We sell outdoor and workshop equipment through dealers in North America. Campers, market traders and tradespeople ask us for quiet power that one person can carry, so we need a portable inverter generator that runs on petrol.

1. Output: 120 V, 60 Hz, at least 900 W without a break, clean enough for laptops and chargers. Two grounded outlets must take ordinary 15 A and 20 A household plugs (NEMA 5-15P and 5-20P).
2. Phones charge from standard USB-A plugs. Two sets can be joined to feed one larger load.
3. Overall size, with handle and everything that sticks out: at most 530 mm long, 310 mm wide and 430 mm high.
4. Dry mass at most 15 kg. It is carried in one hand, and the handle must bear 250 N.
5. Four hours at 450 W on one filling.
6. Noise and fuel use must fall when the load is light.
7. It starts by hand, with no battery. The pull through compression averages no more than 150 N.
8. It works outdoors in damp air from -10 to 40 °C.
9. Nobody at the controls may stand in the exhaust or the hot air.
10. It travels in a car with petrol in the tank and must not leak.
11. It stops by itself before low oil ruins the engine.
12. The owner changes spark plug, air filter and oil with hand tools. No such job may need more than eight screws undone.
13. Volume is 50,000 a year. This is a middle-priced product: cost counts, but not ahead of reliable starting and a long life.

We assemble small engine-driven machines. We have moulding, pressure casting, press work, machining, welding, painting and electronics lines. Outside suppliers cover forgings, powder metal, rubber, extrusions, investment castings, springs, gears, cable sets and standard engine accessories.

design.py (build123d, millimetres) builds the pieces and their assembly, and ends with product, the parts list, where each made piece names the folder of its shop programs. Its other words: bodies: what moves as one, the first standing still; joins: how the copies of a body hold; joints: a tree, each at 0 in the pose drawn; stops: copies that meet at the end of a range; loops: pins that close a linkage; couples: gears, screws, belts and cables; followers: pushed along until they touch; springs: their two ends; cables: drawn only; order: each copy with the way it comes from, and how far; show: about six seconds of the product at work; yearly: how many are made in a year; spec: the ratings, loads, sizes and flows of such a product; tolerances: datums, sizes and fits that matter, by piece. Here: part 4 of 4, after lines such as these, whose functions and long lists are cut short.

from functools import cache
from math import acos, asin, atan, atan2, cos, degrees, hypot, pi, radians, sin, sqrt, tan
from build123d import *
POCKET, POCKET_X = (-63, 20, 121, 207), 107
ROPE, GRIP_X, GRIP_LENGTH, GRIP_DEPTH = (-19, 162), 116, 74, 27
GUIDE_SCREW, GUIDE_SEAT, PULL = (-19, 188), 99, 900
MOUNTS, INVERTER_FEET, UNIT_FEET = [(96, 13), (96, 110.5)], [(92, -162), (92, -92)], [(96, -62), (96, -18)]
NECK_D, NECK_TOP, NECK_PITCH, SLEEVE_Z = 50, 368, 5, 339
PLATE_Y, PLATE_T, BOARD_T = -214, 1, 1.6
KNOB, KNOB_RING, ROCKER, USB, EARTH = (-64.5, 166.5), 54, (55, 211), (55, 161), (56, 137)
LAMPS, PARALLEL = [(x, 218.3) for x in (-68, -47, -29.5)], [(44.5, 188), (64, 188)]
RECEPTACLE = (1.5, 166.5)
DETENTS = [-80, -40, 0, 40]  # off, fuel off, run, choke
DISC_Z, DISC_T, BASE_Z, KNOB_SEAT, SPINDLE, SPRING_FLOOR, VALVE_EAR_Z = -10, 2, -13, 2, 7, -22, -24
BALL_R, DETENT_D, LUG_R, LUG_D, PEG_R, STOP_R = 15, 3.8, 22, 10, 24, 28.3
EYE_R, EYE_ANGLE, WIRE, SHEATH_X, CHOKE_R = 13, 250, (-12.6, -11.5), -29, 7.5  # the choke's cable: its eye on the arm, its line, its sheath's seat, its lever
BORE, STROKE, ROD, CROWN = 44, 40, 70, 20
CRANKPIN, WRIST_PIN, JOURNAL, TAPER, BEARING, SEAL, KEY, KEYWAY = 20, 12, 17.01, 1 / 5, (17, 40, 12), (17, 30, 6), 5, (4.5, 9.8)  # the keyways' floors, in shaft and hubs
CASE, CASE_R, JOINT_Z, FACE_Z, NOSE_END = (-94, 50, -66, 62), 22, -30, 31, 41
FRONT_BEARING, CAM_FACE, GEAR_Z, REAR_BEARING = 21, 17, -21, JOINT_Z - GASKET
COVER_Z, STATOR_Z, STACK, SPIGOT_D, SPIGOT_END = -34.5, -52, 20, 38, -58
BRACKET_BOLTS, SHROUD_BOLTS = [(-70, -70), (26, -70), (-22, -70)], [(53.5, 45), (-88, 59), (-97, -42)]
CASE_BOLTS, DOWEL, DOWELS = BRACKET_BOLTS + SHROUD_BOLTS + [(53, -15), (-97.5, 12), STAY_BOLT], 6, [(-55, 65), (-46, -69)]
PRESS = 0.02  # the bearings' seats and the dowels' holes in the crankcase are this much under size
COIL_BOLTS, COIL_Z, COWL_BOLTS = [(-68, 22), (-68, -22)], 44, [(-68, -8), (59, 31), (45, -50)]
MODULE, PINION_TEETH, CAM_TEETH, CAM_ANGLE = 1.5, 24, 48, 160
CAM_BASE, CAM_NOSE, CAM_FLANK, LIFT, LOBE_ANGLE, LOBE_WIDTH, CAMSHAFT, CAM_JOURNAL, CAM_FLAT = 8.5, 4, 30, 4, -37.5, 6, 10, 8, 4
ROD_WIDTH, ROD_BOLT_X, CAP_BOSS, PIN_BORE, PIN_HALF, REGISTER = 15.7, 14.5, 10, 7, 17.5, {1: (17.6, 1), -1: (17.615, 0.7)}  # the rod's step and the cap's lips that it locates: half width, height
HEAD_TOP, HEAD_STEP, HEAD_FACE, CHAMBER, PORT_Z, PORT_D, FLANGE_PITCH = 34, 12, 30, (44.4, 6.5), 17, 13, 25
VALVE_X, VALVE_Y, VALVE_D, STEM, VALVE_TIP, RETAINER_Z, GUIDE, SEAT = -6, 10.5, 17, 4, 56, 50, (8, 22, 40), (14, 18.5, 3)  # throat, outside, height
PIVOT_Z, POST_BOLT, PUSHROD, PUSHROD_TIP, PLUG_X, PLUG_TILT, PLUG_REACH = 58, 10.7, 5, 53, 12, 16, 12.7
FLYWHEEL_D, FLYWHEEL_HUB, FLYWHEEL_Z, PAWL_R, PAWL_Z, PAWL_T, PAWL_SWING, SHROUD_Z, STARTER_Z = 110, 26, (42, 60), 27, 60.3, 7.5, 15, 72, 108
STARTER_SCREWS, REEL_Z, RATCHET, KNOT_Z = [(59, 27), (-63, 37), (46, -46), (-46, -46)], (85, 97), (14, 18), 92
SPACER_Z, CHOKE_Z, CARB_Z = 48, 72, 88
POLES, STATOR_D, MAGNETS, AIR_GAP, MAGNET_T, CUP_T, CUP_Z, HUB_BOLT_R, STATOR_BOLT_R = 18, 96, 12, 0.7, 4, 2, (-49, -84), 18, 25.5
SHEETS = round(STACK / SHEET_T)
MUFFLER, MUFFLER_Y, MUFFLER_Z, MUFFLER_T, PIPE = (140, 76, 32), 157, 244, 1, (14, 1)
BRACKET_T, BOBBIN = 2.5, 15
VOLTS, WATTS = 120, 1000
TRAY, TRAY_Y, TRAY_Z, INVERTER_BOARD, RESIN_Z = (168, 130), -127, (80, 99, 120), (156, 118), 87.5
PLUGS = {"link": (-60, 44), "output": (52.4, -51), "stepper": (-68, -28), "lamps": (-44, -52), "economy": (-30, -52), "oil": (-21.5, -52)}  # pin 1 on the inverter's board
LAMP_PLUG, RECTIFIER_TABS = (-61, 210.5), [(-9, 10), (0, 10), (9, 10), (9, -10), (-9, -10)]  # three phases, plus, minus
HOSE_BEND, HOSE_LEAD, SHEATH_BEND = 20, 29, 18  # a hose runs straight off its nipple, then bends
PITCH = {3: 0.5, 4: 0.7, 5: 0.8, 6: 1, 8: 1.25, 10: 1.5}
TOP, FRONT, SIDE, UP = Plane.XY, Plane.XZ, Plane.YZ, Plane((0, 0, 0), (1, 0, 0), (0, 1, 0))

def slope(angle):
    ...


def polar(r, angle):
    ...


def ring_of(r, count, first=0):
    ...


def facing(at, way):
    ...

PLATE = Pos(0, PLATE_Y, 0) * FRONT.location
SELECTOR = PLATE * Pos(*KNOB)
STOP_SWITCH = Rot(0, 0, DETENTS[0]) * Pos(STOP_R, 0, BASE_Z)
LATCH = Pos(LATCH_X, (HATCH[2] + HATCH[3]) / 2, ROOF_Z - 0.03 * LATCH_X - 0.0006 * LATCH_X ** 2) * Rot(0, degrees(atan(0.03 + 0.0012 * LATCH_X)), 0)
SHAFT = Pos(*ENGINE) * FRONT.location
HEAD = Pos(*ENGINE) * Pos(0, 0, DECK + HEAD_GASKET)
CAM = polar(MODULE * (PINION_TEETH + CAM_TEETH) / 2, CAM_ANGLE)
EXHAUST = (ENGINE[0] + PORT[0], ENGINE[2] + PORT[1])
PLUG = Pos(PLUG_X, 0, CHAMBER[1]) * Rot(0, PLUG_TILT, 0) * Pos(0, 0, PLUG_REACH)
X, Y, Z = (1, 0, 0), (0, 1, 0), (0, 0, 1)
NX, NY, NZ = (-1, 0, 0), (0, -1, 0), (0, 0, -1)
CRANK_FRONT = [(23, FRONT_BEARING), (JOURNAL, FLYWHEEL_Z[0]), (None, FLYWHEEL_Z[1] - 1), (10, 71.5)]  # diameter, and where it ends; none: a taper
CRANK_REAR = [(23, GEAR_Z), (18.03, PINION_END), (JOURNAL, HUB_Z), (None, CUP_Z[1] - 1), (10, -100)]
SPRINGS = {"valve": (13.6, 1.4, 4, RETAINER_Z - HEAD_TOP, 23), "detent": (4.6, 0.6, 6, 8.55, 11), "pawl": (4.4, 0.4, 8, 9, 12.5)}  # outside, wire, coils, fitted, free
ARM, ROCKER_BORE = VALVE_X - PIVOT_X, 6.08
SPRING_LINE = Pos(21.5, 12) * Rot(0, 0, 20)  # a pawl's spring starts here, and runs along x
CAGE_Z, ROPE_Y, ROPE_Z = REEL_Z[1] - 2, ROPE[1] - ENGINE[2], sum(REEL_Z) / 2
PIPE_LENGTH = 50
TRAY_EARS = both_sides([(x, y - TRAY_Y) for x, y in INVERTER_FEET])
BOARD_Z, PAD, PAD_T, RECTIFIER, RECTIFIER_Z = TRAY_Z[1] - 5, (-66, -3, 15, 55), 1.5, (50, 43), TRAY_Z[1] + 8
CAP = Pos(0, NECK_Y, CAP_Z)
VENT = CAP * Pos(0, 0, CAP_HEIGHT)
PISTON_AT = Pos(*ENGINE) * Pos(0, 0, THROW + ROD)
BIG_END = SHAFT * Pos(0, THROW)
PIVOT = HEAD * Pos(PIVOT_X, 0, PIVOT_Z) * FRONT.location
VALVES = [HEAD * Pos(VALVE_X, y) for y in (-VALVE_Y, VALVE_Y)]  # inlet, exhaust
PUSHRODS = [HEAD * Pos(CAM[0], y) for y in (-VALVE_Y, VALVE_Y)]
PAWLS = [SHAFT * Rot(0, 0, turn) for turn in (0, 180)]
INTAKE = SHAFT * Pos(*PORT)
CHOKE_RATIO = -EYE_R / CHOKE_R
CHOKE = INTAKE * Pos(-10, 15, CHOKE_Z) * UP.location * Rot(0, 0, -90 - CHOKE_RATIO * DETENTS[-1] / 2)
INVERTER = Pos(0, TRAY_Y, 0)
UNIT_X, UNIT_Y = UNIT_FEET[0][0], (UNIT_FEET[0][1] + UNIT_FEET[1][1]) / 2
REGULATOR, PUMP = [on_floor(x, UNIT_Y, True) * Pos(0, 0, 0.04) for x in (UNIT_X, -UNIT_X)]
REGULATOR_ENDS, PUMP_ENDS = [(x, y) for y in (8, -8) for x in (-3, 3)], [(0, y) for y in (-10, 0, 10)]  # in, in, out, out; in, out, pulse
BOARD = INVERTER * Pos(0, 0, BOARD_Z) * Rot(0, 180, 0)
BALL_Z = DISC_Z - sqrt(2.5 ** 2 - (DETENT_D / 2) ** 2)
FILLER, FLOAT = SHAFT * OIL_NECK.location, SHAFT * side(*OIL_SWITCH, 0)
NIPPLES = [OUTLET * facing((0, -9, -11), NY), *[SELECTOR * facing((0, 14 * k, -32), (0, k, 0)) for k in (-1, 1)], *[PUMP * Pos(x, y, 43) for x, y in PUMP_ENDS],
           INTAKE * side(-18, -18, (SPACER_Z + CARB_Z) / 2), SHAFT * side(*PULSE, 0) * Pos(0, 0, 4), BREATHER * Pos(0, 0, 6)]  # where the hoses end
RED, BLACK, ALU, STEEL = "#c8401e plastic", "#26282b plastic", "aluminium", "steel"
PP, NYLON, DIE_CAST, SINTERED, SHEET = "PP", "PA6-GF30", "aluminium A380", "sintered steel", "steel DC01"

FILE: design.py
MADE = [
    (PP, BLACK, "Right shell, Left shell, Front panel, Hatch, Air box, Air box lid"), (PP, RED, "Right panel, Left panel"),
    (NYLON, BLACK, "Rear grille, Latch bolt, Latch lever, Rope guide, Vent knob, Knob, Choke arm, Selector base, Fan shroud, Starter housing, Reel, Impeller, Alternator cover, Right duct, Left duct, Starter grip"),
    ("PA6", BLACK, "Fuel cap"), (NYLON, "#e6dfc8 plastic", "Cam gear"), ("HDPE", "#d9d6cc plastic", "Tank"), ("PC", "clear", "Lamp lens"), ("bakelite", "#4a2c1a plastic", "Intake spacer"),
    ("rubber NBR", "black rubber", "Foot, Tank cushion, Cap gasket"), ("rubber CR", "black rubber", "Neck sleeve"), ("foam", "#d8c060 foam", "Air filter"), ("foam", "#303030 foam", "Duct seal"), ("silicone", "grey rubber", "Thermal pad"),
    ("card", "#56704e card", "Case gasket, Cover gasket, Port gasket"), ("copper", "copper", "Exhaust gasket"), ("stainless spring steel 301", "stainless steel", "Head gasket"),
    (DIE_CAST, ALU, "Crankcase, Case cover, Valve cover, Connecting rod, Rod cap, Flywheel, Heat sink"), ("aluminium A356", ALU, "Cylinder head, Piston"), ("cast iron", "cast iron", "Liner"),  # A356 is aged to T6 at the foundry
    ("steel C45", STEEL, "Crankshaft, Camshaft"), ("case-hardening steel 16MnCr5", STEEL, "Piston pin, Tappet, Rocker shaft"), ("bolt steel 23MnB4", STEEL, "Pushrod"),
    ("stainless steel 304", "stainless steel", "Valve"),
    (SINTERED, STEEL, "Pinion, Cam lobe, Valve seat, Valve guide, Spring retainer, Rocker, Rocker post, Pawl, Counterweight, Flywheel hub, Rotor hub"), ("spring steel", STEEL, "Valve spring, Detent spring, Pawl spring"),
    (SHEET, "dark grey paint", "Control plate"), (SHEET, "zinc steel", "Selector disc, Engine bracket, Inverter bracket, Rotor cup"), ("electrical steel M400-50A", STEEL, "Lamination"),
    ("stainless steel 430", "stainless steel", "Muffler half, Baffle, Exhaust pipe, Exhaust flange, Muffler stay"), ("FR4", "#1f6b3a plastic", "Lamp board, Inverter board")]
# The metric screws and plain nuts of engine, inverter and floor go in with thread locker, which the joins leave out
STANDARD = {
    "ISO7045 M5x16": "Shell screw", "ISO7040 M5": "Shell nut", "TAPPING 4.8x16": "Panel screw", "ISO7045 M5x10": "End screw", "ISO7045 M6x20": "Foot screw", "ISO7040 M6": "Foot nut, Mount nut",
    "ISO4017 M6x10": "Inverter bolt", "ISO4017 M6x12": "Floor bolt", "ISO7089 M6": "Floor washer, Head washer", "ORING 2x1": "Vent ring", "ORING 7x1.5": "Vent seal", "ISO7089 M5": "Vent washer, Lever washer",
    "TAPPING 4.2x13": "Base screw, Valve screw, Lid screw, Starter screw, Duct screw", "TAPPING 2.9x9.5": "Plate screw, Lamp screw", "TAPPING 3.5x9.5": "Receptacle screw, Latch screw, Vent screw, Guide screw",
    "ISO4035 M8": "Socket nut", "ISO4017 M5x12": "Earth stud, Exhaust bolt", "ISO4035 M5": "Earth nut, Adjuster nut", "ISO7045 M4x10": "Knob screw", "BALL 5": "Detent ball", "TAPPING 2.2x13": "Switch screw",
    "ISO2338 6x12": "Dowel", "ISO4017 M6x16": "Case bolt", "BEARING 6203": "Bearing inner ring, Bearing outer ring", "ISO4762 M5x20": "Rod bolt", "ISO4762 M6x50": "Long head bolt",  # the bearings have C3 play
    "ISO4762 M6x30": "Short head bolt", "DIN6799 3.2": "Valve clip", "DIN6799 5": "Rocker clip", "ISO4762 M5x16": "Post screw, Coil screw, Rectifier screw", "ISO4026 M5x12": "Adjuster", "ISO4762 M5x12": "Cover screw",
    "ISO4762 M5x90": "Intake bolt", "ISO7089 M10": "Shaft washer", "ISO4032 M10": "Shaft nut", "ISO4762 M6x12": "Front bolt", "TAPPING 4.8x13": "Reel screw", "ISO7380 M5x30": "Stator screw",
    "ISO4762 M5x10": "Rotor screw, Alternator screw, Duct bolt", "ISO7045 M3x6": "Board screw", "CLINCH M6": "Clinch nut"}


def thread(male, d, start, end, pitch=None):
    return {"male": male, "d": d, "pitch": pitch or PITCH[d], "from": list(start), "to": list(end)}


def bought(name, material, finish, grams, *threads, **more):
    return {"bought": name, "material": material, "finish": finish, "grams": grams, **({"threads": list(threads)} if threads else {}), **more}


UNIT_THREADS = [thread(False, 6, (0, y - UNIT_Y, 0), (0, y - UNIT_Y, 7)) for x, y in UNIT_FEET]
UNITS = {
    "Clip nut": bought("U clip nut M5 for panels of 2.5 to 3", "spring steel", "zinc steel", 3, thread(False, 5, (0, 0, -1.3), (0, 0, -5.4)), flexible=True),
    "Latch washer": bought("wave spring washer 10.5 x 20, 30 N at 0.5", "spring steel", STEEL, 0.4, flexible=True),
    "Earth washer": bought("serrated lock washer DIN 6798 A, M5", "spring steel", "zinc steel", 0.4),
    "Tank outlet": bought("push-in tank outlet 10 with filter", "rubber NBR", "black rubber", 4),
    "Strainer": bought("filler strainer 43", "PA6", "#e6dfc8 plastic", 6),
    "Receptacle": bought("duplex receptacle NEMA 5-20R 125 V 20 A", "PA6 V0", BLACK, 70),
    "Economy switch": bought("rocker switch 26 x 16, 250 V 6 A", "PA6 V0", BLACK, 5),
    "Economy rocker": bought("rocker switch 26 x 16, 250 V 6 A", "PA6 V0", BLACK, 1),
    "USB socket": bought("twin USB-A panel socket 5 V 3.1 A, with fuse and flap", "PC V0", BLACK, 18),
    "USB flap": bought("twin USB-A panel socket 5 V 3.1 A, with fuse and flap", "rubber NBR", "black rubber", 3),
    "Parallel socket": bought("insulated 4 mm safety socket M8, 20 A", "PA6 V0", BLACK, 4, thread(True, 8, (0, 0, 0), (0, 0, -14))),
    "Fuel valve": bought("rotary fuel valve for 4.5 hose", "zinc", "zinc", 30),
    "Valve spindle": bought("rotary fuel valve for 4.5 hose", "zinc", "zinc", 12, thread(False, 4, (0, 0, -1), (0, 0, -11))),
    "Stop switch": bought("subminiature microswitch 250 V 3 A", "PBT-GF30", BLACK, 2),
    "Stop plunger": bought("subminiature microswitch 250 V 3 A", "PBT-GF30", RED, 0.1),
    **{name: bought("compression sleeve 5.3 x 7 x 2.5", "steel", "zinc steel", 0.3) for name in ("Rotor sleeve", "Alternator sleeve", "Duct sleeve")},
    **{name: bought("compression sleeve 6.4 x 8 x 3", "steel", "zinc steel", 0.4) for name in ("Floor sleeve", "Shroud sleeve")},
    "Intake sleeve": bought("compression sleeve 5.3 x 7 x 22", "steel", "zinc steel", 3),
    "Crank shim": bought("shim ring DIN 988 17 x 24 x 1", "spring steel", STEEL, 1.7),
    **{f"{name} lining": bought("self-adhesive foil-faced glass mat 3, to 550 C", "glass", ALU, grams) for name, grams in (("Right", 20), ("Left", 30))},
    "Potting": bought("polyurethane potting resin V0", "resin", BLACK, 260),
    "Hose clip": bought("spring band hose clip 8", "spring steel", "zinc steel", 0.7, flexible=True),
    "Plug seal": bought("flat seal 16 x 22 x 2", "rubber NBR", "black rubber", 0.5),
    "Switch seal": bought("sealing ring DIN 7603 A 12 x 18 x 1.5", "copper", "copper", 2),
    "Stem seal": bought("valve stem seal 4 x 8", "rubber FKM", "black rubber", 0.5),
    "Rotor washer": bought("heavy washer DIN 7349 10.5 x 25 x 4", "steel", "zinc steel", 13),
    "Oil seal": bought("radial shaft seal 17 x 30 x 6", "rubber NBR", "black rubber", 6),
    "Oil plug": bought("winged oil filler plug M16 x 1.5 with dipstick", NYLON, "#d8b020 plastic", 8, thread(True, 16, (0, 0, 0), (0, 0, -14), 1.5)),
    "Oil switch": bought("low oil level switch M12 x 1.25", "aluminium A380", ALU, 25, thread(True, 12, (0, 0, 0), (0, 0, -12), 1.25)),
    "Key": bought("parallel key DIN 6885 A 5 x 5 x 14", "steel C45", STEEL, 3),
    "Pinion key": bought("parallel key DIN 6885 A 5 x 5 x 8", "steel C45", STEEL, 1.5),
    "Pin clip": bought("wire circlip for a 12 bore", "spring steel", STEEL, 0.2, flexible=True),
    "Piston ring": bought("piston ring 44 x 1.2", "cast iron", "cast iron", 2, flexible=True),
    "Oil ring": bought("oil control ring 44 x 1.5", "cast iron", "cast iron", 3, flexible=True),
    "Breather valve": bought("press-in crankcase breather valve 8", "brass C360", "brass", 6),
    "Pulse nipple": bought("press-in hose nipple 6, for 4.5 hose", "brass C360", "brass", 3),
    "Spark plug": bought("spark plug A5RTC, M10 x 1, reach 12.7", "steel C45", "zinc steel", 30, thread(True, 10, (0, 0, 0), (0, 0, -PLUG_REACH), 1)),
    "Plug cap": bought("spark plug cap 5 kOhm", "silicone", "black rubber", 14),
    "Carburettor": bought("float carburettor 13 with throttle stepper 12 V", "aluminium A380", ALU, 230),
    "Choke lever": bought("float carburettor 13 with throttle stepper 12 V", "acetal (POM)", BLACK, 1),
    "Ignition magnet": bought("neodymium magnet N35SH with dovetailed pole shoes 48 x 13 x 7, to 150 C", "steel", "zinc steel", 28),
    "Ignition coil": bought("transistor magneto ignition coil with a limiter at 6,200 rpm", "PBT-GF30", BLACK, 160),
    "Pawl screw": bought("shoulder screw ISO 7379 6 x 8, M5", "alloy steel 42CrMo4", "blackened steel", 5, thread(True, 5, (0, 0, 0), (0, 0, -9.5))),
    "Rope": bought("starter rope 3.5 x 1200", "PA6", "#e8e4d8 fabric", 10),
    "Rewind spring": bought("starter rewind spring 0.5 x 6 x 1900", "spring steel", STEEL, 45, flexible=True),
    "Reel washer": bought("wide washer 5.3 x 13.6 x 1", "steel", "zinc steel", 1),
    "Winding": bought("enamelled copper wire 0.8 on slot liners, wound as a three-phase star of 15 coils of 42 turns, and 3 coils of 24 turns in series, one reversed, for 12 V", "copper", "copper", 230),  # 93 V a phase and 21 V at 5,500 rpm
    "Rotor magnet": bought("bonded neodymium arc magnet 0.75 T, 20 x 22 x 4, to 150 C", "steel", "zinc steel", 11),
    "Spark arrestor": bought("spark arrestor screen with band clip, for a pipe of 14", "stainless steel 304", "stainless steel", 3),
    "Engine mount": bought("rubber bobbin mount 20 x 15, M6 male and female", "rubber NR", "black rubber", 15, thread(False, 6, (0, 0, 0), (0, 0, 9)), thread(True, 6, (0, 0, BOBBIN), (0, 0, BOBBIN + 10))),
    "Rectifier": bought("three-phase bridge rectifier 36MT60, 600 V 35 A", "PBT-GF30", BLACK, 20),
    "Regulator": bought("rectifier regulator 12 V 2 A", "aluminium A380", ALU, 50, *UNIT_THREADS),
    "Fuel pump": bought("pulse fuel pump for 4.5 hose", "zinc", "zinc", 90, *UNIT_THREADS)}
pieces = {name: {"folder": name.lower().replace(" ", "_"), "material": material, "finish": finish} for material, finish, names in MADE for name in names.split(", ")}
pieces |= {name: {"bought": standard} for standard, names in STANDARD.items() for name in names.split(", ")} | UNITS
for name in "Shell screw, Shell nut, Panel screw, End screw, Foot screw, Floor bolt, Floor washer, Plate screw, Knob screw, Earth stud, Earth nut".split(", "):
    pieces[name]["finish"] = "zinc steel"  # they stand in the weather
pieces["Head gasket"]["flexible"] = True
pieces["Crankshaft"]["threads"] = [thread(True, 10, (0, 0, steps[-2][1]), (0, 0, steps[-1][1])) for steps in (CRANK_FRONT, CRANK_REAR)]


def copies(name, *numbers):
    """Name-1 to Name-n, or with several numbers just those."""
    return [f"{name}-{k}" for k in (range(1, numbers[0] + 1) if len(numbers) == 1 else numbers)]


def one(names):
    return [name if name[-1].isdigit() else name + "-1" for name in names.split(", ")]


def at(place, *point):
    return list((place * Pos(*point)).position if point else place.position)


def way(place, *direction):
    return list((place * Pos(*direction)).position - place.position)


def joint(name, kind, place, axis, span=None, on="frame", **more):
    return {"name": name, "type": kind, "on": on, "moves": name, "at": at(place), "axis": list(axis), **({"range": list(span)} if span else {}), **more}


def put(names, side=None, travel=60, **more):
    names = one(names) if isinstance(names, str) else names
    return {"put": names, **({"from": list(side), "travel": travel} if side else {}), **more}


def group(name, side, travel, *steps):
    return [{"group": name, "steps": list(steps)}, put(["@" + name], side, travel)]


UP_PLUG, UP_LATCH, UP_FILLER = way(HEAD * PLUG, 0, 0, 1), way(LATCH, 0, 0, 1), way(FILLER, 0, 0, 1)
VALVE_TRAINS = ((1, "inlet"), (2, "exhaust"))
bodies = {
    "frame": ["Right shell-1"],
    "crank": one("Crankshaft, Pinion, Pinion key, Crank shim, Flywheel hub, Flywheel, Ignition magnet, Counterweight, Shaft washer, Rotor cup, Rotor hub, Impeller, Rotor washer") + copies("Rotor magnet", MAGNETS) + copies("Rotor screw", 3) + copies("Rotor sleeve", 3)
    + [c for name in ("Key", "Bearing inner ring", "Shaft nut", "Pawl screw", "Pawl spring") for c in copies(name, 2)],
    "rod": one("Connecting rod, Rod cap, Rod bolt, Rod bolt-2"),
    "piston": one("Piston, Piston pin, Pin clip, Pin clip-2, Piston ring, Piston ring-2, Oil ring"),
    "cam": one("Camshaft, Cam gear, Cam lobe, Cam lobe-2"),
    **{f"{side} {body}": [f"{name}-{k}" for name in names] for k, side in VALVE_TRAINS
       for body, names in (("pushrod", ("Pushrod", "Tappet")), ("rocker", ("Rocker", "Adjuster", "Adjuster nut")), ("valve", ("Valve", "Spring retainer", "Valve clip")))},
    "pawl 1": ["Pawl-1"], "pawl 2": ["Pawl-2"], "reel": one("Reel, Rope"), "pull": one("Starter grip"), "choke arm": one("Choke arm"),
    "knob": one("Knob, Knob screw, Selector disc, Valve spindle"), "detent": one("Detent ball"), "stop": one("Stop plunger"), "choke": one("Choke lever"),
    "economy": one("Economy rocker"), "flap": one("USB flap"), "hatch": one("Hatch, Latch washer"), "latch": one("Latch bolt, Latch lever, Lever washer, Latch screw"),
    "cap": one("Fuel cap, Cap gasket, Vent seal"), "vent": one("Vent knob, Vent ring, Vent washer, Vent screw")}
ROCKER_SWING = degrees(asin(LIFT / ARM))
REEL_TURN = degrees(1 / ROPE_Y)  # for each mm of rope
joints = [
    joint("crank", "hinge", SHAFT, Y), joint("rod", "hinge", BIG_END, Y, on="crank"), joint("piston", "slide", PISTON_AT, Z, (-STROKE, 0)), joint("cam", "hinge", SHAFT * Pos(*CAM), Y),
    *[j for k, side in VALVE_TRAINS for j in (joint(f"{side} pushrod", "slide", PUSHRODS[k - 1], Z, (0, LIFT + 0.2)), joint(f"{side} rocker", "hinge", PIVOT, Y, (0, ROCKER_SWING + 1)),
                                              joint(f"{side} valve", "slide", VALVES[k - 1], NZ, (0, LIFT + 0.5)))],
    *[joint(f"pawl {k}", "hinge", PAWLS[k - 1] * Pos(PAWL_R, 0), Y, (0, PAWL_SWING), on="crank") for k in (1, 2)],
    joint("reel", "hinge", SHAFT, Y), joint("pull", "slide", Pos(GRIP_X, *ROPE), X, (0, PULL), comes_out=True),  # the grip stays on its rope, whose end stops it
    joint("knob", "hinge", SELECTOR, NY, (DETENTS[0], DETENTS[-1]), holds_by=one("Detent ball, Selector disc")),
    joint("detent", "slide", SELECTOR * Pos(0, BALL_R, BALL_Z), Y, (0, 1.1)), joint("stop", "slide", SELECTOR * STOP_SWITCH, way(SELECTOR * STOP_SWITCH, 1, 0, 0), (0, 1.5)),
    joint("choke arm", "hinge", SELECTOR, NY, (0, DETENTS[-1] + 1)), joint("choke", "hinge", CHOKE, Z),
    joint("economy", "hinge", PLATE * Pos(*ROCKER, -1), Z, (0, 20), holds_by=one("Economy rocker, Economy switch")),
    joint("flap", "hinge", PLATE * Pos(USB[0], USB[1] + 16, 3.5), NX, (0, 90), holds_by="hand"),
    joint("hatch", "slide", LATCH, UP_LATCH, (0, 1), lifts_off=True, after={"latch": 90}), joint("latch", "hinge", LATCH, UP_LATCH, on="hatch", holds_by=one("Latch washer, Latch lever")),
    joint("cap", "screw", CAP, Z, (0, 1080), pitch=NECK_PITCH, comes_out=True), joint("vent", "hinge", VENT, Z, (0, 90), on="cap", holds_by=one("Vent seal, Vent washer"))]

PRESSED = [
    ("Liner-1", "Crankcase-1"), ("Bearing outer ring-1", "Crankcase-1"), ("Bearing outer ring-2", "Case cover-1"), ("Oil seal-1", "Crankcase-1"), ("Oil seal-2", "Case cover-1"),
    ("Pinion-1", "Crankshaft-1"), ("Rocker shaft-1", "Rocker post-1"), ("Breather valve-1", "Valve cover-1"), ("Pulse nipple-1", "Crankcase-1"), ("Plug cap-1", "Spark plug-1"),
    ("Stem seal-1", "Valve guide-1"), ("Tank outlet-1", "Tank-1"), ("Neck sleeve-1", "Tank-1"), ("Cap gasket-1", "Fuel cap-1"),
    *[pair for k in (1, 2) for pair in ((f"Dowel-{k}", "Crankcase-1"), (f"Bearing inner ring-{k}", "Crankshaft-1"), (f"Valve seat-{k}", "Cylinder head-1"), (f"Tappet-{k}", f"Pushrod-{k}"), (f"Valve guide-{k}", "Cylinder head-1"))],
    *[(c, f"Inverter bracket-{k // 4 + 1}") for k, c in enumerate(copies("Clinch nut", 8))]]
GLUED = [*[(c, "Rotor cup-1") for c in copies("Rotor magnet", MAGNETS)], ("Ignition magnet-1", "Flywheel-1"), ("Counterweight-1", "Flywheel-1"), ("Thermal pad-1", "Heat sink-1"),
         ("Potting-1", "Heat sink-1"), ("Duct seal-1", "Right duct-1"), ("Duct seal-1", "Left duct-1"), ("Right lining-1", "Right duct-1"), ("Left lining-1", "Left duct-1"),
         *[(c, "Control plate-1") for c in copies("Lamp lens", 3)], *[(c, "Camshaft-1") for c in copies("Cam lobe", 2)]]  # the lobes take a retaining compound good to 200 C, and the camshaft's flat carries their torque
WELDED = [("Exhaust flange-1", "Exhaust pipe-1"), ("Muffler stay-1", "Muffler half-1"), *[pair for k in (1, 2) for pair in ((f"Exhaust pipe-{k}", f"Muffler half-{k}"), (f"Muffler half-{k}", "Baffle-1"))]]  # TIG at pipes and stay, a seam weld round the rim
joins = ([[*pair, "press"] for pair in PRESSED] + [[*pair, "weld"] for pair in WELDED] + [[*pair, "glue"] for pair in GLUED]
         + [[c, ("Right shell-1", "Left shell-1")[k % 2], "clamp"] for k, c in enumerate(copies("Clip nut", 8))]
         + [[c, "Control plate-1", "snap"] for c in one("Economy switch, USB socket")]
         + [["Spark arrestor-1", "Exhaust pipe-2", "clamp"], ["Cam gear-1", "Camshaft-1", "overmould"], ["Flywheel-1", "Flywheel hub-1", "overmould"], ["Rope-1", "Reel-1", "linked"], ["Winding-1", "Lamination-1", "linked"], ["Strainer-1", "Tank-1", "rests"]])

engine = group(
    "engine", NX, 260,
    put("Crankcase"), put("Liner", Z, 75), put("Bearing outer ring, Bearing inner ring", Y, 70), put(copies("Dowel", 2), Y, 15),
    put("Switch seal", X, 10), put("Oil switch", X, 35), put("Pulse nipple", NX, 20), put("Hose clip-8", NX, 15),
    *group("crank", Y, 110, put("Crankshaft"), put("Pinion key", Z, 40), put("Pinion", Y, 90), put("Crank shim", Y, 80)), put("Oil seal", NY, 45),
    *group("piston", Z, 110, put("Piston"), put("Piston ring, Piston ring-2, Oil ring", in_place="opened"), put("Connecting rod", NZ, 30), put("Piston pin", Y, 45), put("Pin clip", Y, 10), put("Pin clip-2", NY, 10)),
    put("Rod cap", path=[[0, 0, -11], [-58, 0, 0], [0, 130, 0]]), put("Rod bolt", path=[[0, 0, -21], [26, 0, 0], [0, 130, 0]]), put("Rod bolt-2", path=[[0, 0, -21], [-30, 0, 0], [0, 130, 0]]),
    put("Tappet", Y, 130), put("Tappet-2", Y, 130), put(copies("Pushrod", 2), Z, 90),
    *group("cam", Y, 130, put("Camshaft"), put("Cam gear", Y, 30), put("Cam lobe-2", NY, 45), put("Cam lobe", NY, 25)),
    put("Case gasket", Y, 80), *group("cover", Y, 80, put("Case cover"), put("Bearing outer ring-2, Bearing inner ring-2", NY, 20)), put("Oil seal-2", Y, 55),
    put("Engine bracket-2", Y, 80), put(copies("Case bolt", 8), Y, 80), put("Plug seal", UP_FILLER, 10), put("Oil plug", UP_FILLER, 60), put(copies("Key", 2), Z, 150), put("Head gasket", Z, 60),
    *group("head", Z, 60, put("Cylinder head"), put(copies("Valve seat", 2), NZ, 15), put(copies("Valve guide", 2), Z, 20), put(copies("Valve", 2), NZ, 60), put("Stem seal", Z, 25), put(copies("Valve spring", 2), Z, 30),
           put(copies("Spring retainer", 2), Z, 15), put(copies("Valve clip", 2), NX, 80, aside={c: [0, 0, -2] for c in copies("Spring retainer", 2)})),
    put(copies("Head washer", 4), Z, 35), put(copies("Long head bolt", 2) + copies("Short head bolt", 2), Z, 70),
    *group("rockers", Z, 30, put("Rocker post"), put("Rocker shaft", Y, 30), put("Rocker", NY, 15), put("Rocker-2", Y, 15), put(copies("Rocker clip", 2), Z, 15),
           put(copies("Adjuster", 2), Z, 20), put(copies("Adjuster nut", 2), Z, 10)),
    put(copies("Post screw", 2), Z, 45), put("Cover gasket", Z, 45), *group("valve cover", Z, 45, put("Valve cover"), put("Breather valve", NY, 10), put("Hose clip-9", NY, 15)), put(copies("Cover screw", 4), Z, 55),
    put("Spark plug", UP_PLUG, 80), put("Plug cap", UP_PLUG, 40),
    *group("flywheel", NY, 40, put("Flywheel hub"), put("Flywheel", NY, 20), put("Ignition magnet, Counterweight", Y, 15),
           *[step for k in (1, 2) for step in group(f"pawl {k}", NY, 15, put([f"Pawl-{k}"]), put([f"Pawl spring-{k}"], way(PAWLS[k - 1] * SPRING_LINE, 1, 0, 0), 10))], put(copies("Pawl screw", 2), NY, 20)),
    put("Shaft washer", NY, 20), put("Shaft nut", NY, 20), put("Ignition coil", NY, 45), put(copies("Coil screw", 2), NY, 40), put("Engine bracket", NY, 50), put("Fan shroud", NY, 50),
    put(copies("Shroud sleeve", 3), NY, 50), put(copies("Front bolt", 6), NY, 60),
    *group("starter", NY, 30, put("Starter housing"), put("Rewind spring", Y, 40), put("Reel", Y, 40), put("Rope", in_place="wound"), put("Reel washer", Y, 35), put("Reel screw", Y, 45)),
    put(copies("Starter screw", 4), NY, 45),
    *group("stator", Y, 60, put("Lamination"), *[put([c], Y, 5) for c in copies("Lamination", SHEETS)[1:]], put("Winding", in_place="wound")), put(copies("Stator screw", 3), Y, 65),
    *group("rotor", Y, 60, put("Rotor cup"), put(copies("Rotor magnet", MAGNETS), NY, 30), put("Rotor hub", NY, 45), put("Impeller", Y, 10), put(copies("Rotor sleeve", 3), Y, 20), put(copies("Rotor screw", 3), Y, 30)),
    put("Rotor washer", Y, 20), put("Shaft nut-2", Y, 20), put("Alternator cover", Y, 65), put(copies("Alternator sleeve", 3), Y, 65), put(copies("Alternator screw", 3), Y, 85),
    put("Port gasket", NY, 75), put("Intake spacer", NY, 75), put("Port gasket-2", NY, 60), put("Carburettor, Choke lever", NY, 60), put("Hose clip-7", NX, 15), put("Port gasket-3", NY, 20), put("Air box", NY, 20),
    put(copies("Intake sleeve", 2), NY, 30), put(copies("Intake bolt", 2), NY, 110), put("Air filter", NX, 20), put("Air box lid", NX, 10), put("Lid screw", NX, 20), put("Exhaust gasket", Y, 95),
    *group("muffler", Y, 95, put("Muffler half"), put("Exhaust pipe", NY, 20), put("Exhaust flange", NY, 10), put("Muffler stay", NY, 10), put("Baffle", Y, 10), put("Muffler half-2", Y, 10), put("Exhaust pipe-2", Y, 15), put("Spark arrestor", Y, 45)),
    put("Exhaust bolt", path=[[0, 14, 0], [110, 0, 0]]), put("Exhaust bolt-2", path=[[0, 14, 0], [-110, 0, 0]]), put("Case bolt-9", Y, 80),
    *group("left duct", NX, 130, put("Left duct"), put("Left lining", X, 125)), *group("right duct", X, 90, put("Right duct"), put("Right lining", NX, 80)), put(copies("Duct screw", 3), X, 90),
    *[put([f"Duct {name}-{k}"], out, 50) for k, out in ((1, X), (2, NX)) for name in ("sleeve", "bolt")], put("Duct seal", Y, 45),
    put(copies("Engine mount", 4), NZ, 20), put(copies("Mount nut", 1, 3), path=[[0, 0, 9], [40, 0, 0]]), put(copies("Mount nut", 2, 4), path=[[0, 0, 9], [-40, 0, 0]]))
front = group(
    "front", NY, 80,
    put("Front panel"),
    *group("plate", NY, 45, put("Control plate"), put(copies("Lamp lens", 3), NY, 10), put("Economy switch, Economy rocker", NY, 25), put(copies("Parallel socket", 2), NY, 35),
           put(copies("Socket nut", 2), Y, 35), put("Earth stud", Y, 40), *[put([f"Earth {name}-{k}"], NY, 15) for k in (1, 2) for name in ("washer", "nut")], put("USB socket, USB flap", NY, 35)),
    put(copies("Plate screw", 4), NY, 40), put("Receptacle", Y, 35), put(copies("Receptacle screw", 2), Y, 35), put("Lamp board", Y, 30), put(copies("Lamp screw", 2), Y, 35),
    *group("selector", Y, 35, put("Selector base"), put("Fuel valve, Valve spindle", Y, 30), put(copies("Valve screw", 2), Y, 30), put("Hose clip-2", NZ, 25), put("Hose clip-3", Z, 25), put("Stop switch, Stop plunger", NY, 20), put(copies("Switch screw", 2), NY, 20),
           put("Choke arm", NY, 15), put("Detent spring", NY, 25), put("Detent ball", NY, 20), put("Selector disc", NY, 15)),
    put(copies("Base screw", 4), Y, 40), put("Knob", NY, 40), put("Knob screw", NY, 40))


def floor_bolts(*numbers):
    return [put(copies(f"Floor {name}", *numbers), NZ, 30) for name in ("sleeve", "washer", "bolt")]


def shell_steps(k, name, inward, unit):
    """What goes on a shell before the case is closed; odd numbers are on the right."""
    return [put(name), put(copies("Clip nut", *range(k, 9, 2)), inward, 130), put(copies("Foot nut", k, k + 2), inward, 130), put(copies("Foot", k, k + 2), NZ, 20), put(copies("Foot screw", k, k + 2), NZ, 35),
            put([f"Tank cushion-{k}"], inward, 130), put(unit, inward, 130), *floor_bolts(k + 8, k + 10)]


order = [
    *shell_steps(1, "Right shell", NX, "Regulator"), *[put(name, path=[[20 * v for v in UP_LATCH], [140, 0, 0]]) for name in ("Hatch", "Latch bolt")],
    *[put(name, path=[[-16 * v for v in UP_LATCH], [-60, 0, 0]]) for name in ("Latch washer", "Latch lever", "Lever washer", "Latch screw")], *engine,
    *group("inverter", NX, 220, put("Heat sink"), put("Rectifier", Z, 20), put("Rectifier screw", Z, 25), put("Thermal pad", NZ, 25), put("Inverter board", NZ, 25), put(copies("Board screw", 4), NZ, 60), put("Potting", in_place="poured"),
           *[step for k, inward in ((0, NX), (1, X)) for step in group(
               f"bracket {k + 1}", NZ, 40, put([f"Inverter bracket-{k + 1}"]), put(copies("Clinch nut", 4 * k + 1, 4 * k + 3), path=[[0, 0, 3], [30 * inward[0], 0, 0]]),
               put(copies("Clinch nut", 4 * k + 2, 4 * k + 4), path=[[0, 0, -3], [30 * inward[0], 0, 0]]))], put(copies("Inverter bolt", 4), Z, 50)),
    *floor_bolts(1, 3, 5, 7), *group("tank", NX, 220, put("Tank"), put("Tank outlet", NZ, 35), put("Hose clip", NY, 15), put("Strainer", Z, 55)),
    *group("left half", NX, 140, *shell_steps(2, "Left shell", X, "Fuel pump"), put(copies("Hose clip", 4, 5, 6), Z, 15)),
    put(copies("Shell screw", 6), NX, 60), put(copies("Shell nut", 6), X, 60), *floor_bolts(2, 4, 6, 8), *front, put("Rear grille", Y, 30),
    put(copies("End screw", 4), NY, 40), put(copies("End screw", 5, 6, 7, 8), Y, 40),
    *group("right side", X, 45, put("Right panel"), put("Rope guide", X, 45), put("Guide screw", NX, 15)), put("Left panel", NX, 20),
    put(copies("Panel screw", 5), X, 35), put(copies("Panel screw", *range(6, 11)), NX, 35), put("Starter grip", X, 35), put("Neck sleeve", path=[[0, 0, 50], [0, -100, 0]]),
    {"group": "cap", "steps": [put("Fuel cap"), put("Cap gasket", NZ, 30), *group("vent", Z, 15, put("Vent knob"), put("Vent ring", NZ, 10)), put("Vent seal", NZ, 35), put("Vent washer", NZ, 30), put("Vent screw", NZ, 40)]},
    put(["@cap"], Z, 30, lead=NECK_PITCH, at=at(CAP))]


def cable(d, colour, *points, first="frame", last="frame"):
    """A wire or hose through points."""
    points = [Vector(*p) for p in points]
    owners, ways = [first, *["frame"] * (len(points) - 2), last], [(b - a).normalized() for a, b in zip(points[:1] + points, points[1:] + points[-1:])]
    return {"d": d, "finish": colour + " rubber", "through": [[owner, list(p), list(v)] for owner, p, v in zip(owners, points, ways)]}


def lead(place, x, y, z, out):
    """A terminal, and the point where its wire has come clear of it."""
    return [at(place, x, y, z), at(place, x, y, z + out)]


def loom(d, colours, starts, ends, *between):
    """Wires that run side by side."""
    return [cable(d, colour, *start, *[Vector(*p) + Vector(1, 0, 1) * 0.8 * d * k for p in between], *end[::-1]) for k, (colour, start, end) in enumerate(zip(colours.split(), starts, ends))]


def bent(r, *corners):
    """Points along a run whose corners are bent on the radius r."""
    corners = [Vector(*c) for c in corners]
    edges, start = [], corners[0]
    for a, b, c in zip(corners, corners[1:], corners[2:]):
        before, after = (b - a).normalized(), (c - b).normalized()
        reach = r * slope(before.get_angle(after) / 2)
        edges += [Edge.make_line(start, b - before * reach), Edge.make_tangent_arc(b - before * reach, before, b + after * reach)]
        start = b + after * reach
    run = Wire([*edges, Edge.make_line(start, corners[-1])])
    steps = round(run.length / 5)
    return [run @ (k / steps) for k in range(steps + 1)]


def hose(first, last, *between):
    return cable(8, "black", *bent(HOSE_BEND, *lead(first, 0, 0, 0, HOSE_LEAD), *between, *lead(last, 0, 0, 0, HOSE_LEAD)[::-1]))


def plug(name, count, dx=2.5, dy=0):
    return [lead(BOARD, PLUGS[name][0] + dx * k, PLUGS[name][1] + dy * k, BOARD_T, 18) for k in range(count)]


def tabs(unit, depth):
    return [lead(PLATE, unit[0] + x, unit[1], -depth, -8) for x in (-4, 4)]


def outlet_screw(x, y):
    return [at(PLATE, RECEPTACLE[0] + x * reach, RECEPTACLE[1] + y, -20) for reach in (19, 27)]


coils = [[at(SHAFT, *polar(r, angle), STATOR_Z + z) for r, z in ((35, 5), (44, 7), (56, 7))] for angle in range(-10, -36, -6)]
bridge = [lead(INVERTER * Pos(*RECTIFIER, RECTIFIER_Z), x, y, 19, 6) for x, y in RECTIFIER_TABS]
regulator = [lead(REGULATOR, x, y, 33, 12) for x, y in REGULATOR_ENDS]
sheath = bent(SHEATH_BEND, *[at(SELECTOR, x, *WIRE) for x in (SHEATH_X, -49)], (-110, -12, 170), *[at(INTAKE, x, 18, CHOKE_Z + 7) for x in (-96, -30)])
switch = [[at(SELECTOR * STOP_SWITCH, x, y, 3) for x in (10, 18)] for y in (-7, 7)]
stud, float_switch = lead(PLATE, *EARTH, -4, -8), [lead(FLOAT, x, y, 13.5, 8) for x, y in ring_of(2, 3)]
primary = [lead(SHAFT, -80, y, COIL_Z + 16, 16) for y in (3.2, -3.2)]
cables = [
    {"d": 3.5, "finish": "#e8e4d8 fabric", "through": [["reel", at(SHAFT, 0, ROPE_Y, ROPE_Z), X], ["frame", at(SHAFT, 42, ROPE_Y, ROPE_Z), X], ["frame", [POCKET_X - 8, *ROPE], X], ["pull", [GRIP_X + 13, *ROPE], X]]},
    cable(3, "black", *sheath), cable(1.2, "grey", at(SELECTOR, *polar(EYE_R, EYE_ANGLE), WIRE[1]), *sheath, at(CHOKE, CHOKE_R, 0, 2), first="choke arm", last="choke"),
    # Stator, rectifier, inverter and sockets
    *loom(3, "yellow yellow yellow", coils[:3], bridge[:3], (88, 100, 108), (92, 20, 106), (90, -45, 110), (68, -58, 128)),
    *loom(3.4, "red black", bridge[3:], plug("link", 2, 0, -7.62), (72, -90, 131), (74, -54, 118), (70, -54, 68)),
    cable(3.4, "black", *plug("output", 2, 7.62)[0], (-20, -202, 70), (26, -200, 110), *outlet_screw(1, -14)[::-1]),
    cable(3.4, "white", *plug("output", 2, 7.62)[1], (-45, -202, 70), (-25, -200, 110), *outlet_screw(-1, -14)[::-1]),
    cable(3.4, "black", *outlet_screw(1, 14), *lead(PLATE, *PARALLEL[0], -20, -8)[::-1]),
    cable(3.4, "white", *outlet_screw(-1, 14), (-10, -174, 182), (50, -174, 182), *lead(PLATE, *PARALLEL[1], -20, -8)[::-1]),
    # Earth
    cable(3.4, "green", *stud, *bent(10, (36, -194, 126), *[at(PLATE, RECEPTACLE[0], RECEPTACLE[1] - y, -20) for y in (50, 36)])),
    cable(3.4, "green", *stud, (96, -190, 112), (104, -70, 96), (72, -5, 52), *lead(SHAFT, *BRACKET_BOLTS[1], FACE_Z + BRACKET_T + 6, 8)[::-1]),
    cable(3.4, "green", *stud, (84, -186, 116), *lead(INVERTER, *TRAY_EARS[0], TRAY_Z[0] + 8, 10)[::-1]),
    # 12 V for the USB socket
    *loom(2, "blue blue", coils[3:], regulator[:2], (88, 100, 98), (96, 20, 96)),
    *loom(2, "red black", regulator[2:], tabs(USB, 27), (104, -62, 104), (92, -160, 124)),
    # Lamps, economy switch, throttle and oil level
    *loom(1.4, "red yellow orange green", plug("lamps", 4), [lead(PLATE, LAMP_PLUG[0] + 2.5 * k, LAMP_PLUG[1], -10 - BOARD_T, -14) for k in range(4)], (30, -198, 72), (-20, -197, 112), (-30, -176, 140), (-32, -176, 200)),
    *loom(1.4, "brown black", plug("economy", 2), tabs(ROCKER, 18), (40, -199, 72), (78, -198, 125), (78, -188, 200)),
    *loom(1.4, "red yellow orange blue", plug("stepper", 4, 0, -2.5), [lead(INTAKE * Pos(6, 26, SPACER_Z + 13) * SIDE.location, 0, 1.6 * k - 2.4, 9.5, 10) for k in range(4)], (76, -56, 62), (82, -52, 140), (72, -35, 250)),
    *loom(1.4, "yellow black", plug("oil", 2), float_switch[:2], (40, -150, 30), (72, -62, 44), (78, -10, 68), (98, 20, 76)),
    # Ignition: the plug's lead, and the primary, which the stop switch or the oil switch earths
    cable(5, "black", *lead(SHAFT, -82, 0, COIL_Z + 16, 18), (-52, -36, 180), (0, -46, 198), (62, -30, 208), (66, 0, 274), *[at(HEAD * PLUG, 0, y, 46) for y in (-20, -7)]),
    cable(1.8, "grey", *primary[0], (-94, -62, 112), (-94, -198, 110), *switch[0][::-1]), cable(1.8, "green", *switch[1], (0, -204, 114), *stud[::-1]),
    cable(1.8, "grey", *primary[1], (-40, -44, 60), (72, -44, 60), (98, 10, 70), *float_switch[2][::-1]),
    # Fuel, pulse and breather hoses
    hose(*NIPPLES[:2]), hose(*NIPPLES[2:4], (-106, -180, 209), (-106, -170, 135), (-108, -100, 126)), hose(NIPPLES[4], NIPPLES[6], (-92, -26, 160), (-68, -6, 212)), hose(NIPPLES[5], NIPPLES[7]),
    hose(NIPPLES[8], INTAKE * facing((-64, 0, CARB_Z + 2), NZ))]

product = {
    "name": "Portable inverter generator", "yearly": 50000, "pieces": pieces, "bodies": bodies, "joins": joins, "joints": joints, "order": order,
    "loops": [{"between": ["rod", "piston"], "at": at(PISTON_AT), "axis": Y}],
    "couples": [{"follows": "cam", "drive": "crank", "ratio": -PINION_TEETH / CAM_TEETH, "between": one("Cam gear, Pinion")},
                {"follows": "reel", "drive": "pull", "ratio": REEL_TURN, "cable": True},
                {"follows": "choke", "drive": "choke arm", "ratio": CHOKE_RATIO, "cable": True}],
    "followers": [*[{"joint": f"{side} {body}", "between": [f"{a}-{k}", f"{b}-{k}"], "toward": -1} for k, side in VALVE_TRAINS
                    for body, a, b in (("pushrod", "Tappet", "Cam lobe"), ("rocker", "Adjuster", "Pushrod"), ("valve", "Valve", "Rocker"))],
                  *[{"joint": f"pawl {k}", "between": [f"Pawl-{k}", "Reel-1"], "toward": -1} for k in (1, 2)],
                  {"joint": "choke arm", "between": one("Choke arm, Selector disc"), "toward": -1},
                  {"joint": "detent", "between": one("Detent ball, Selector disc"), "toward": -1}, {"joint": "stop", "between": one("Stop plunger, Selector disc"), "toward": -1}],
    "stops": [*[{"joint": "knob", "at": a, "between": one("Selector disc, Selector base")} for a in (DETENTS[0], DETENTS[-1])],
              *[{"joint": "vent", "at": a, "between": one("Vent knob, Fuel cap")} for a in (0, 90)], {"joint": "pull", "at": 0, "between": one("Starter grip, Rope guide")},
              *[{"joint": f"pawl {k}", "at": PAWL_SWING, "between": [f"Pawl-{k}", "Flywheel-1"]} for k in (1, 2)]],

    "springs": [*[{"copy": f"Valve spring-{k}", "from": ["frame", at(VALVES[k - 1], 0, 0, HEAD_TOP)], "to": [f"{side} valve", at(VALVES[k - 1], 0, 0, RETAINER_Z)]} for k, side in VALVE_TRAINS],
                *[{"copy": f"Pawl spring-{k}", "from": [f"pawl {k}", at(PAWLS[k - 1] * SPRING_LINE, 0, 0, PAWL_Z + PAWL_T / 2)], "to": ["crank", at(PAWLS[k - 1] * SPRING_LINE, SPRINGS["pawl"][3], 0, PAWL_Z + PAWL_T / 2)]} for k in (1, 2)],
                {"copy": "Rewind spring-1", "from": ["reel", at(SHAFT, -9, 0, REEL_Z[1] + 4.5)], "to": ["frame", at(SHAFT, 37.5, 0, REEL_Z[1] + 4.5)]},
                {"copy": "Detent spring-1", "from": ["frame", at(SELECTOR, 0, BALL_R, SPRING_FLOOR)], "to": ["detent", at(SELECTOR, 0, BALL_R, SPRING_FLOOR + SPRINGS["detent"][3])]}],
    "cables": cables,
    "tolerances": {name: {"general": "ISO 2768-mK", "datums": [[CASE[0] + 2, 0, face], [(BEARING[1] - PRESS) / 2, 0, seat]],
                          "features": [{"at": [*pin, face + inward], "size": "H7", "position": 0.03} for pin in DOWELS]}
                   for name, face, seat, inward in (("Crankcase", JOINT_Z, FRONT_BEARING + 6, 2), ("Case cover", REAR_BEARING, REAR_BEARING - 6, -2))}
    | {name: {"general": "ISO 2768-mK", "datums": [[CRANKPIN / 2 + 1, 0, 3], [0, CRANKPIN / 2, 0]],
              "features": [{"at": [side * REGISTER[way][0], way * 0.4, 0], "place": 0.012} for side in (1, -1)]} for name, way in (("Connecting rod", 1), ("Rod cap", -1))},
    "spec": {"volts": VOLTS, "watts": WATTS, "size": [475, 275, 390], "grams": 12800, "use": "outdoor", "celsius": [-10, 40], "rpm": 5500,
             "loads": [{"on": "Right shell-1", "newtons": 250, "way": list(Z), "at": [6, 65, 365]}],
             "flows": [{"of": "air", "in": at(INTAKE, 0, 0, CARB_Z), "out": at(HEAD, 10, 8, 3), "open": {"crank": 465}, "shut": {"crank": 0}, "bore": 2},
                       {"of": "exhaust gas", "in": at(HEAD, 10, 8, 3), "out": [-EXHAUST[0], MUFFLER_Y + 26 + PIPE_LENGTH, EXHAUST[1]], "open": {"crank": 255}, "shut": {"crank": 0}, "bore": 2}]},
    "show": [{"move": {"vent": 90, "knob": DETENTS[-1]}, "seconds": 1}, {"move": {"pull": 720 / 4 / REEL_TURN, "crank": 180}, "seconds": 0.8}, {"move": {"pull": 0, "crank": 720}, "seconds": 0.8, "steady": True},
             {"move": {"knob": 0, "crank": 1440}, "light": True, "seconds": 1, "steady": True}, {"move": {"flap": 90, "economy": 20, "crank": 2880}, "seconds": 2.4, "steady": True}]}
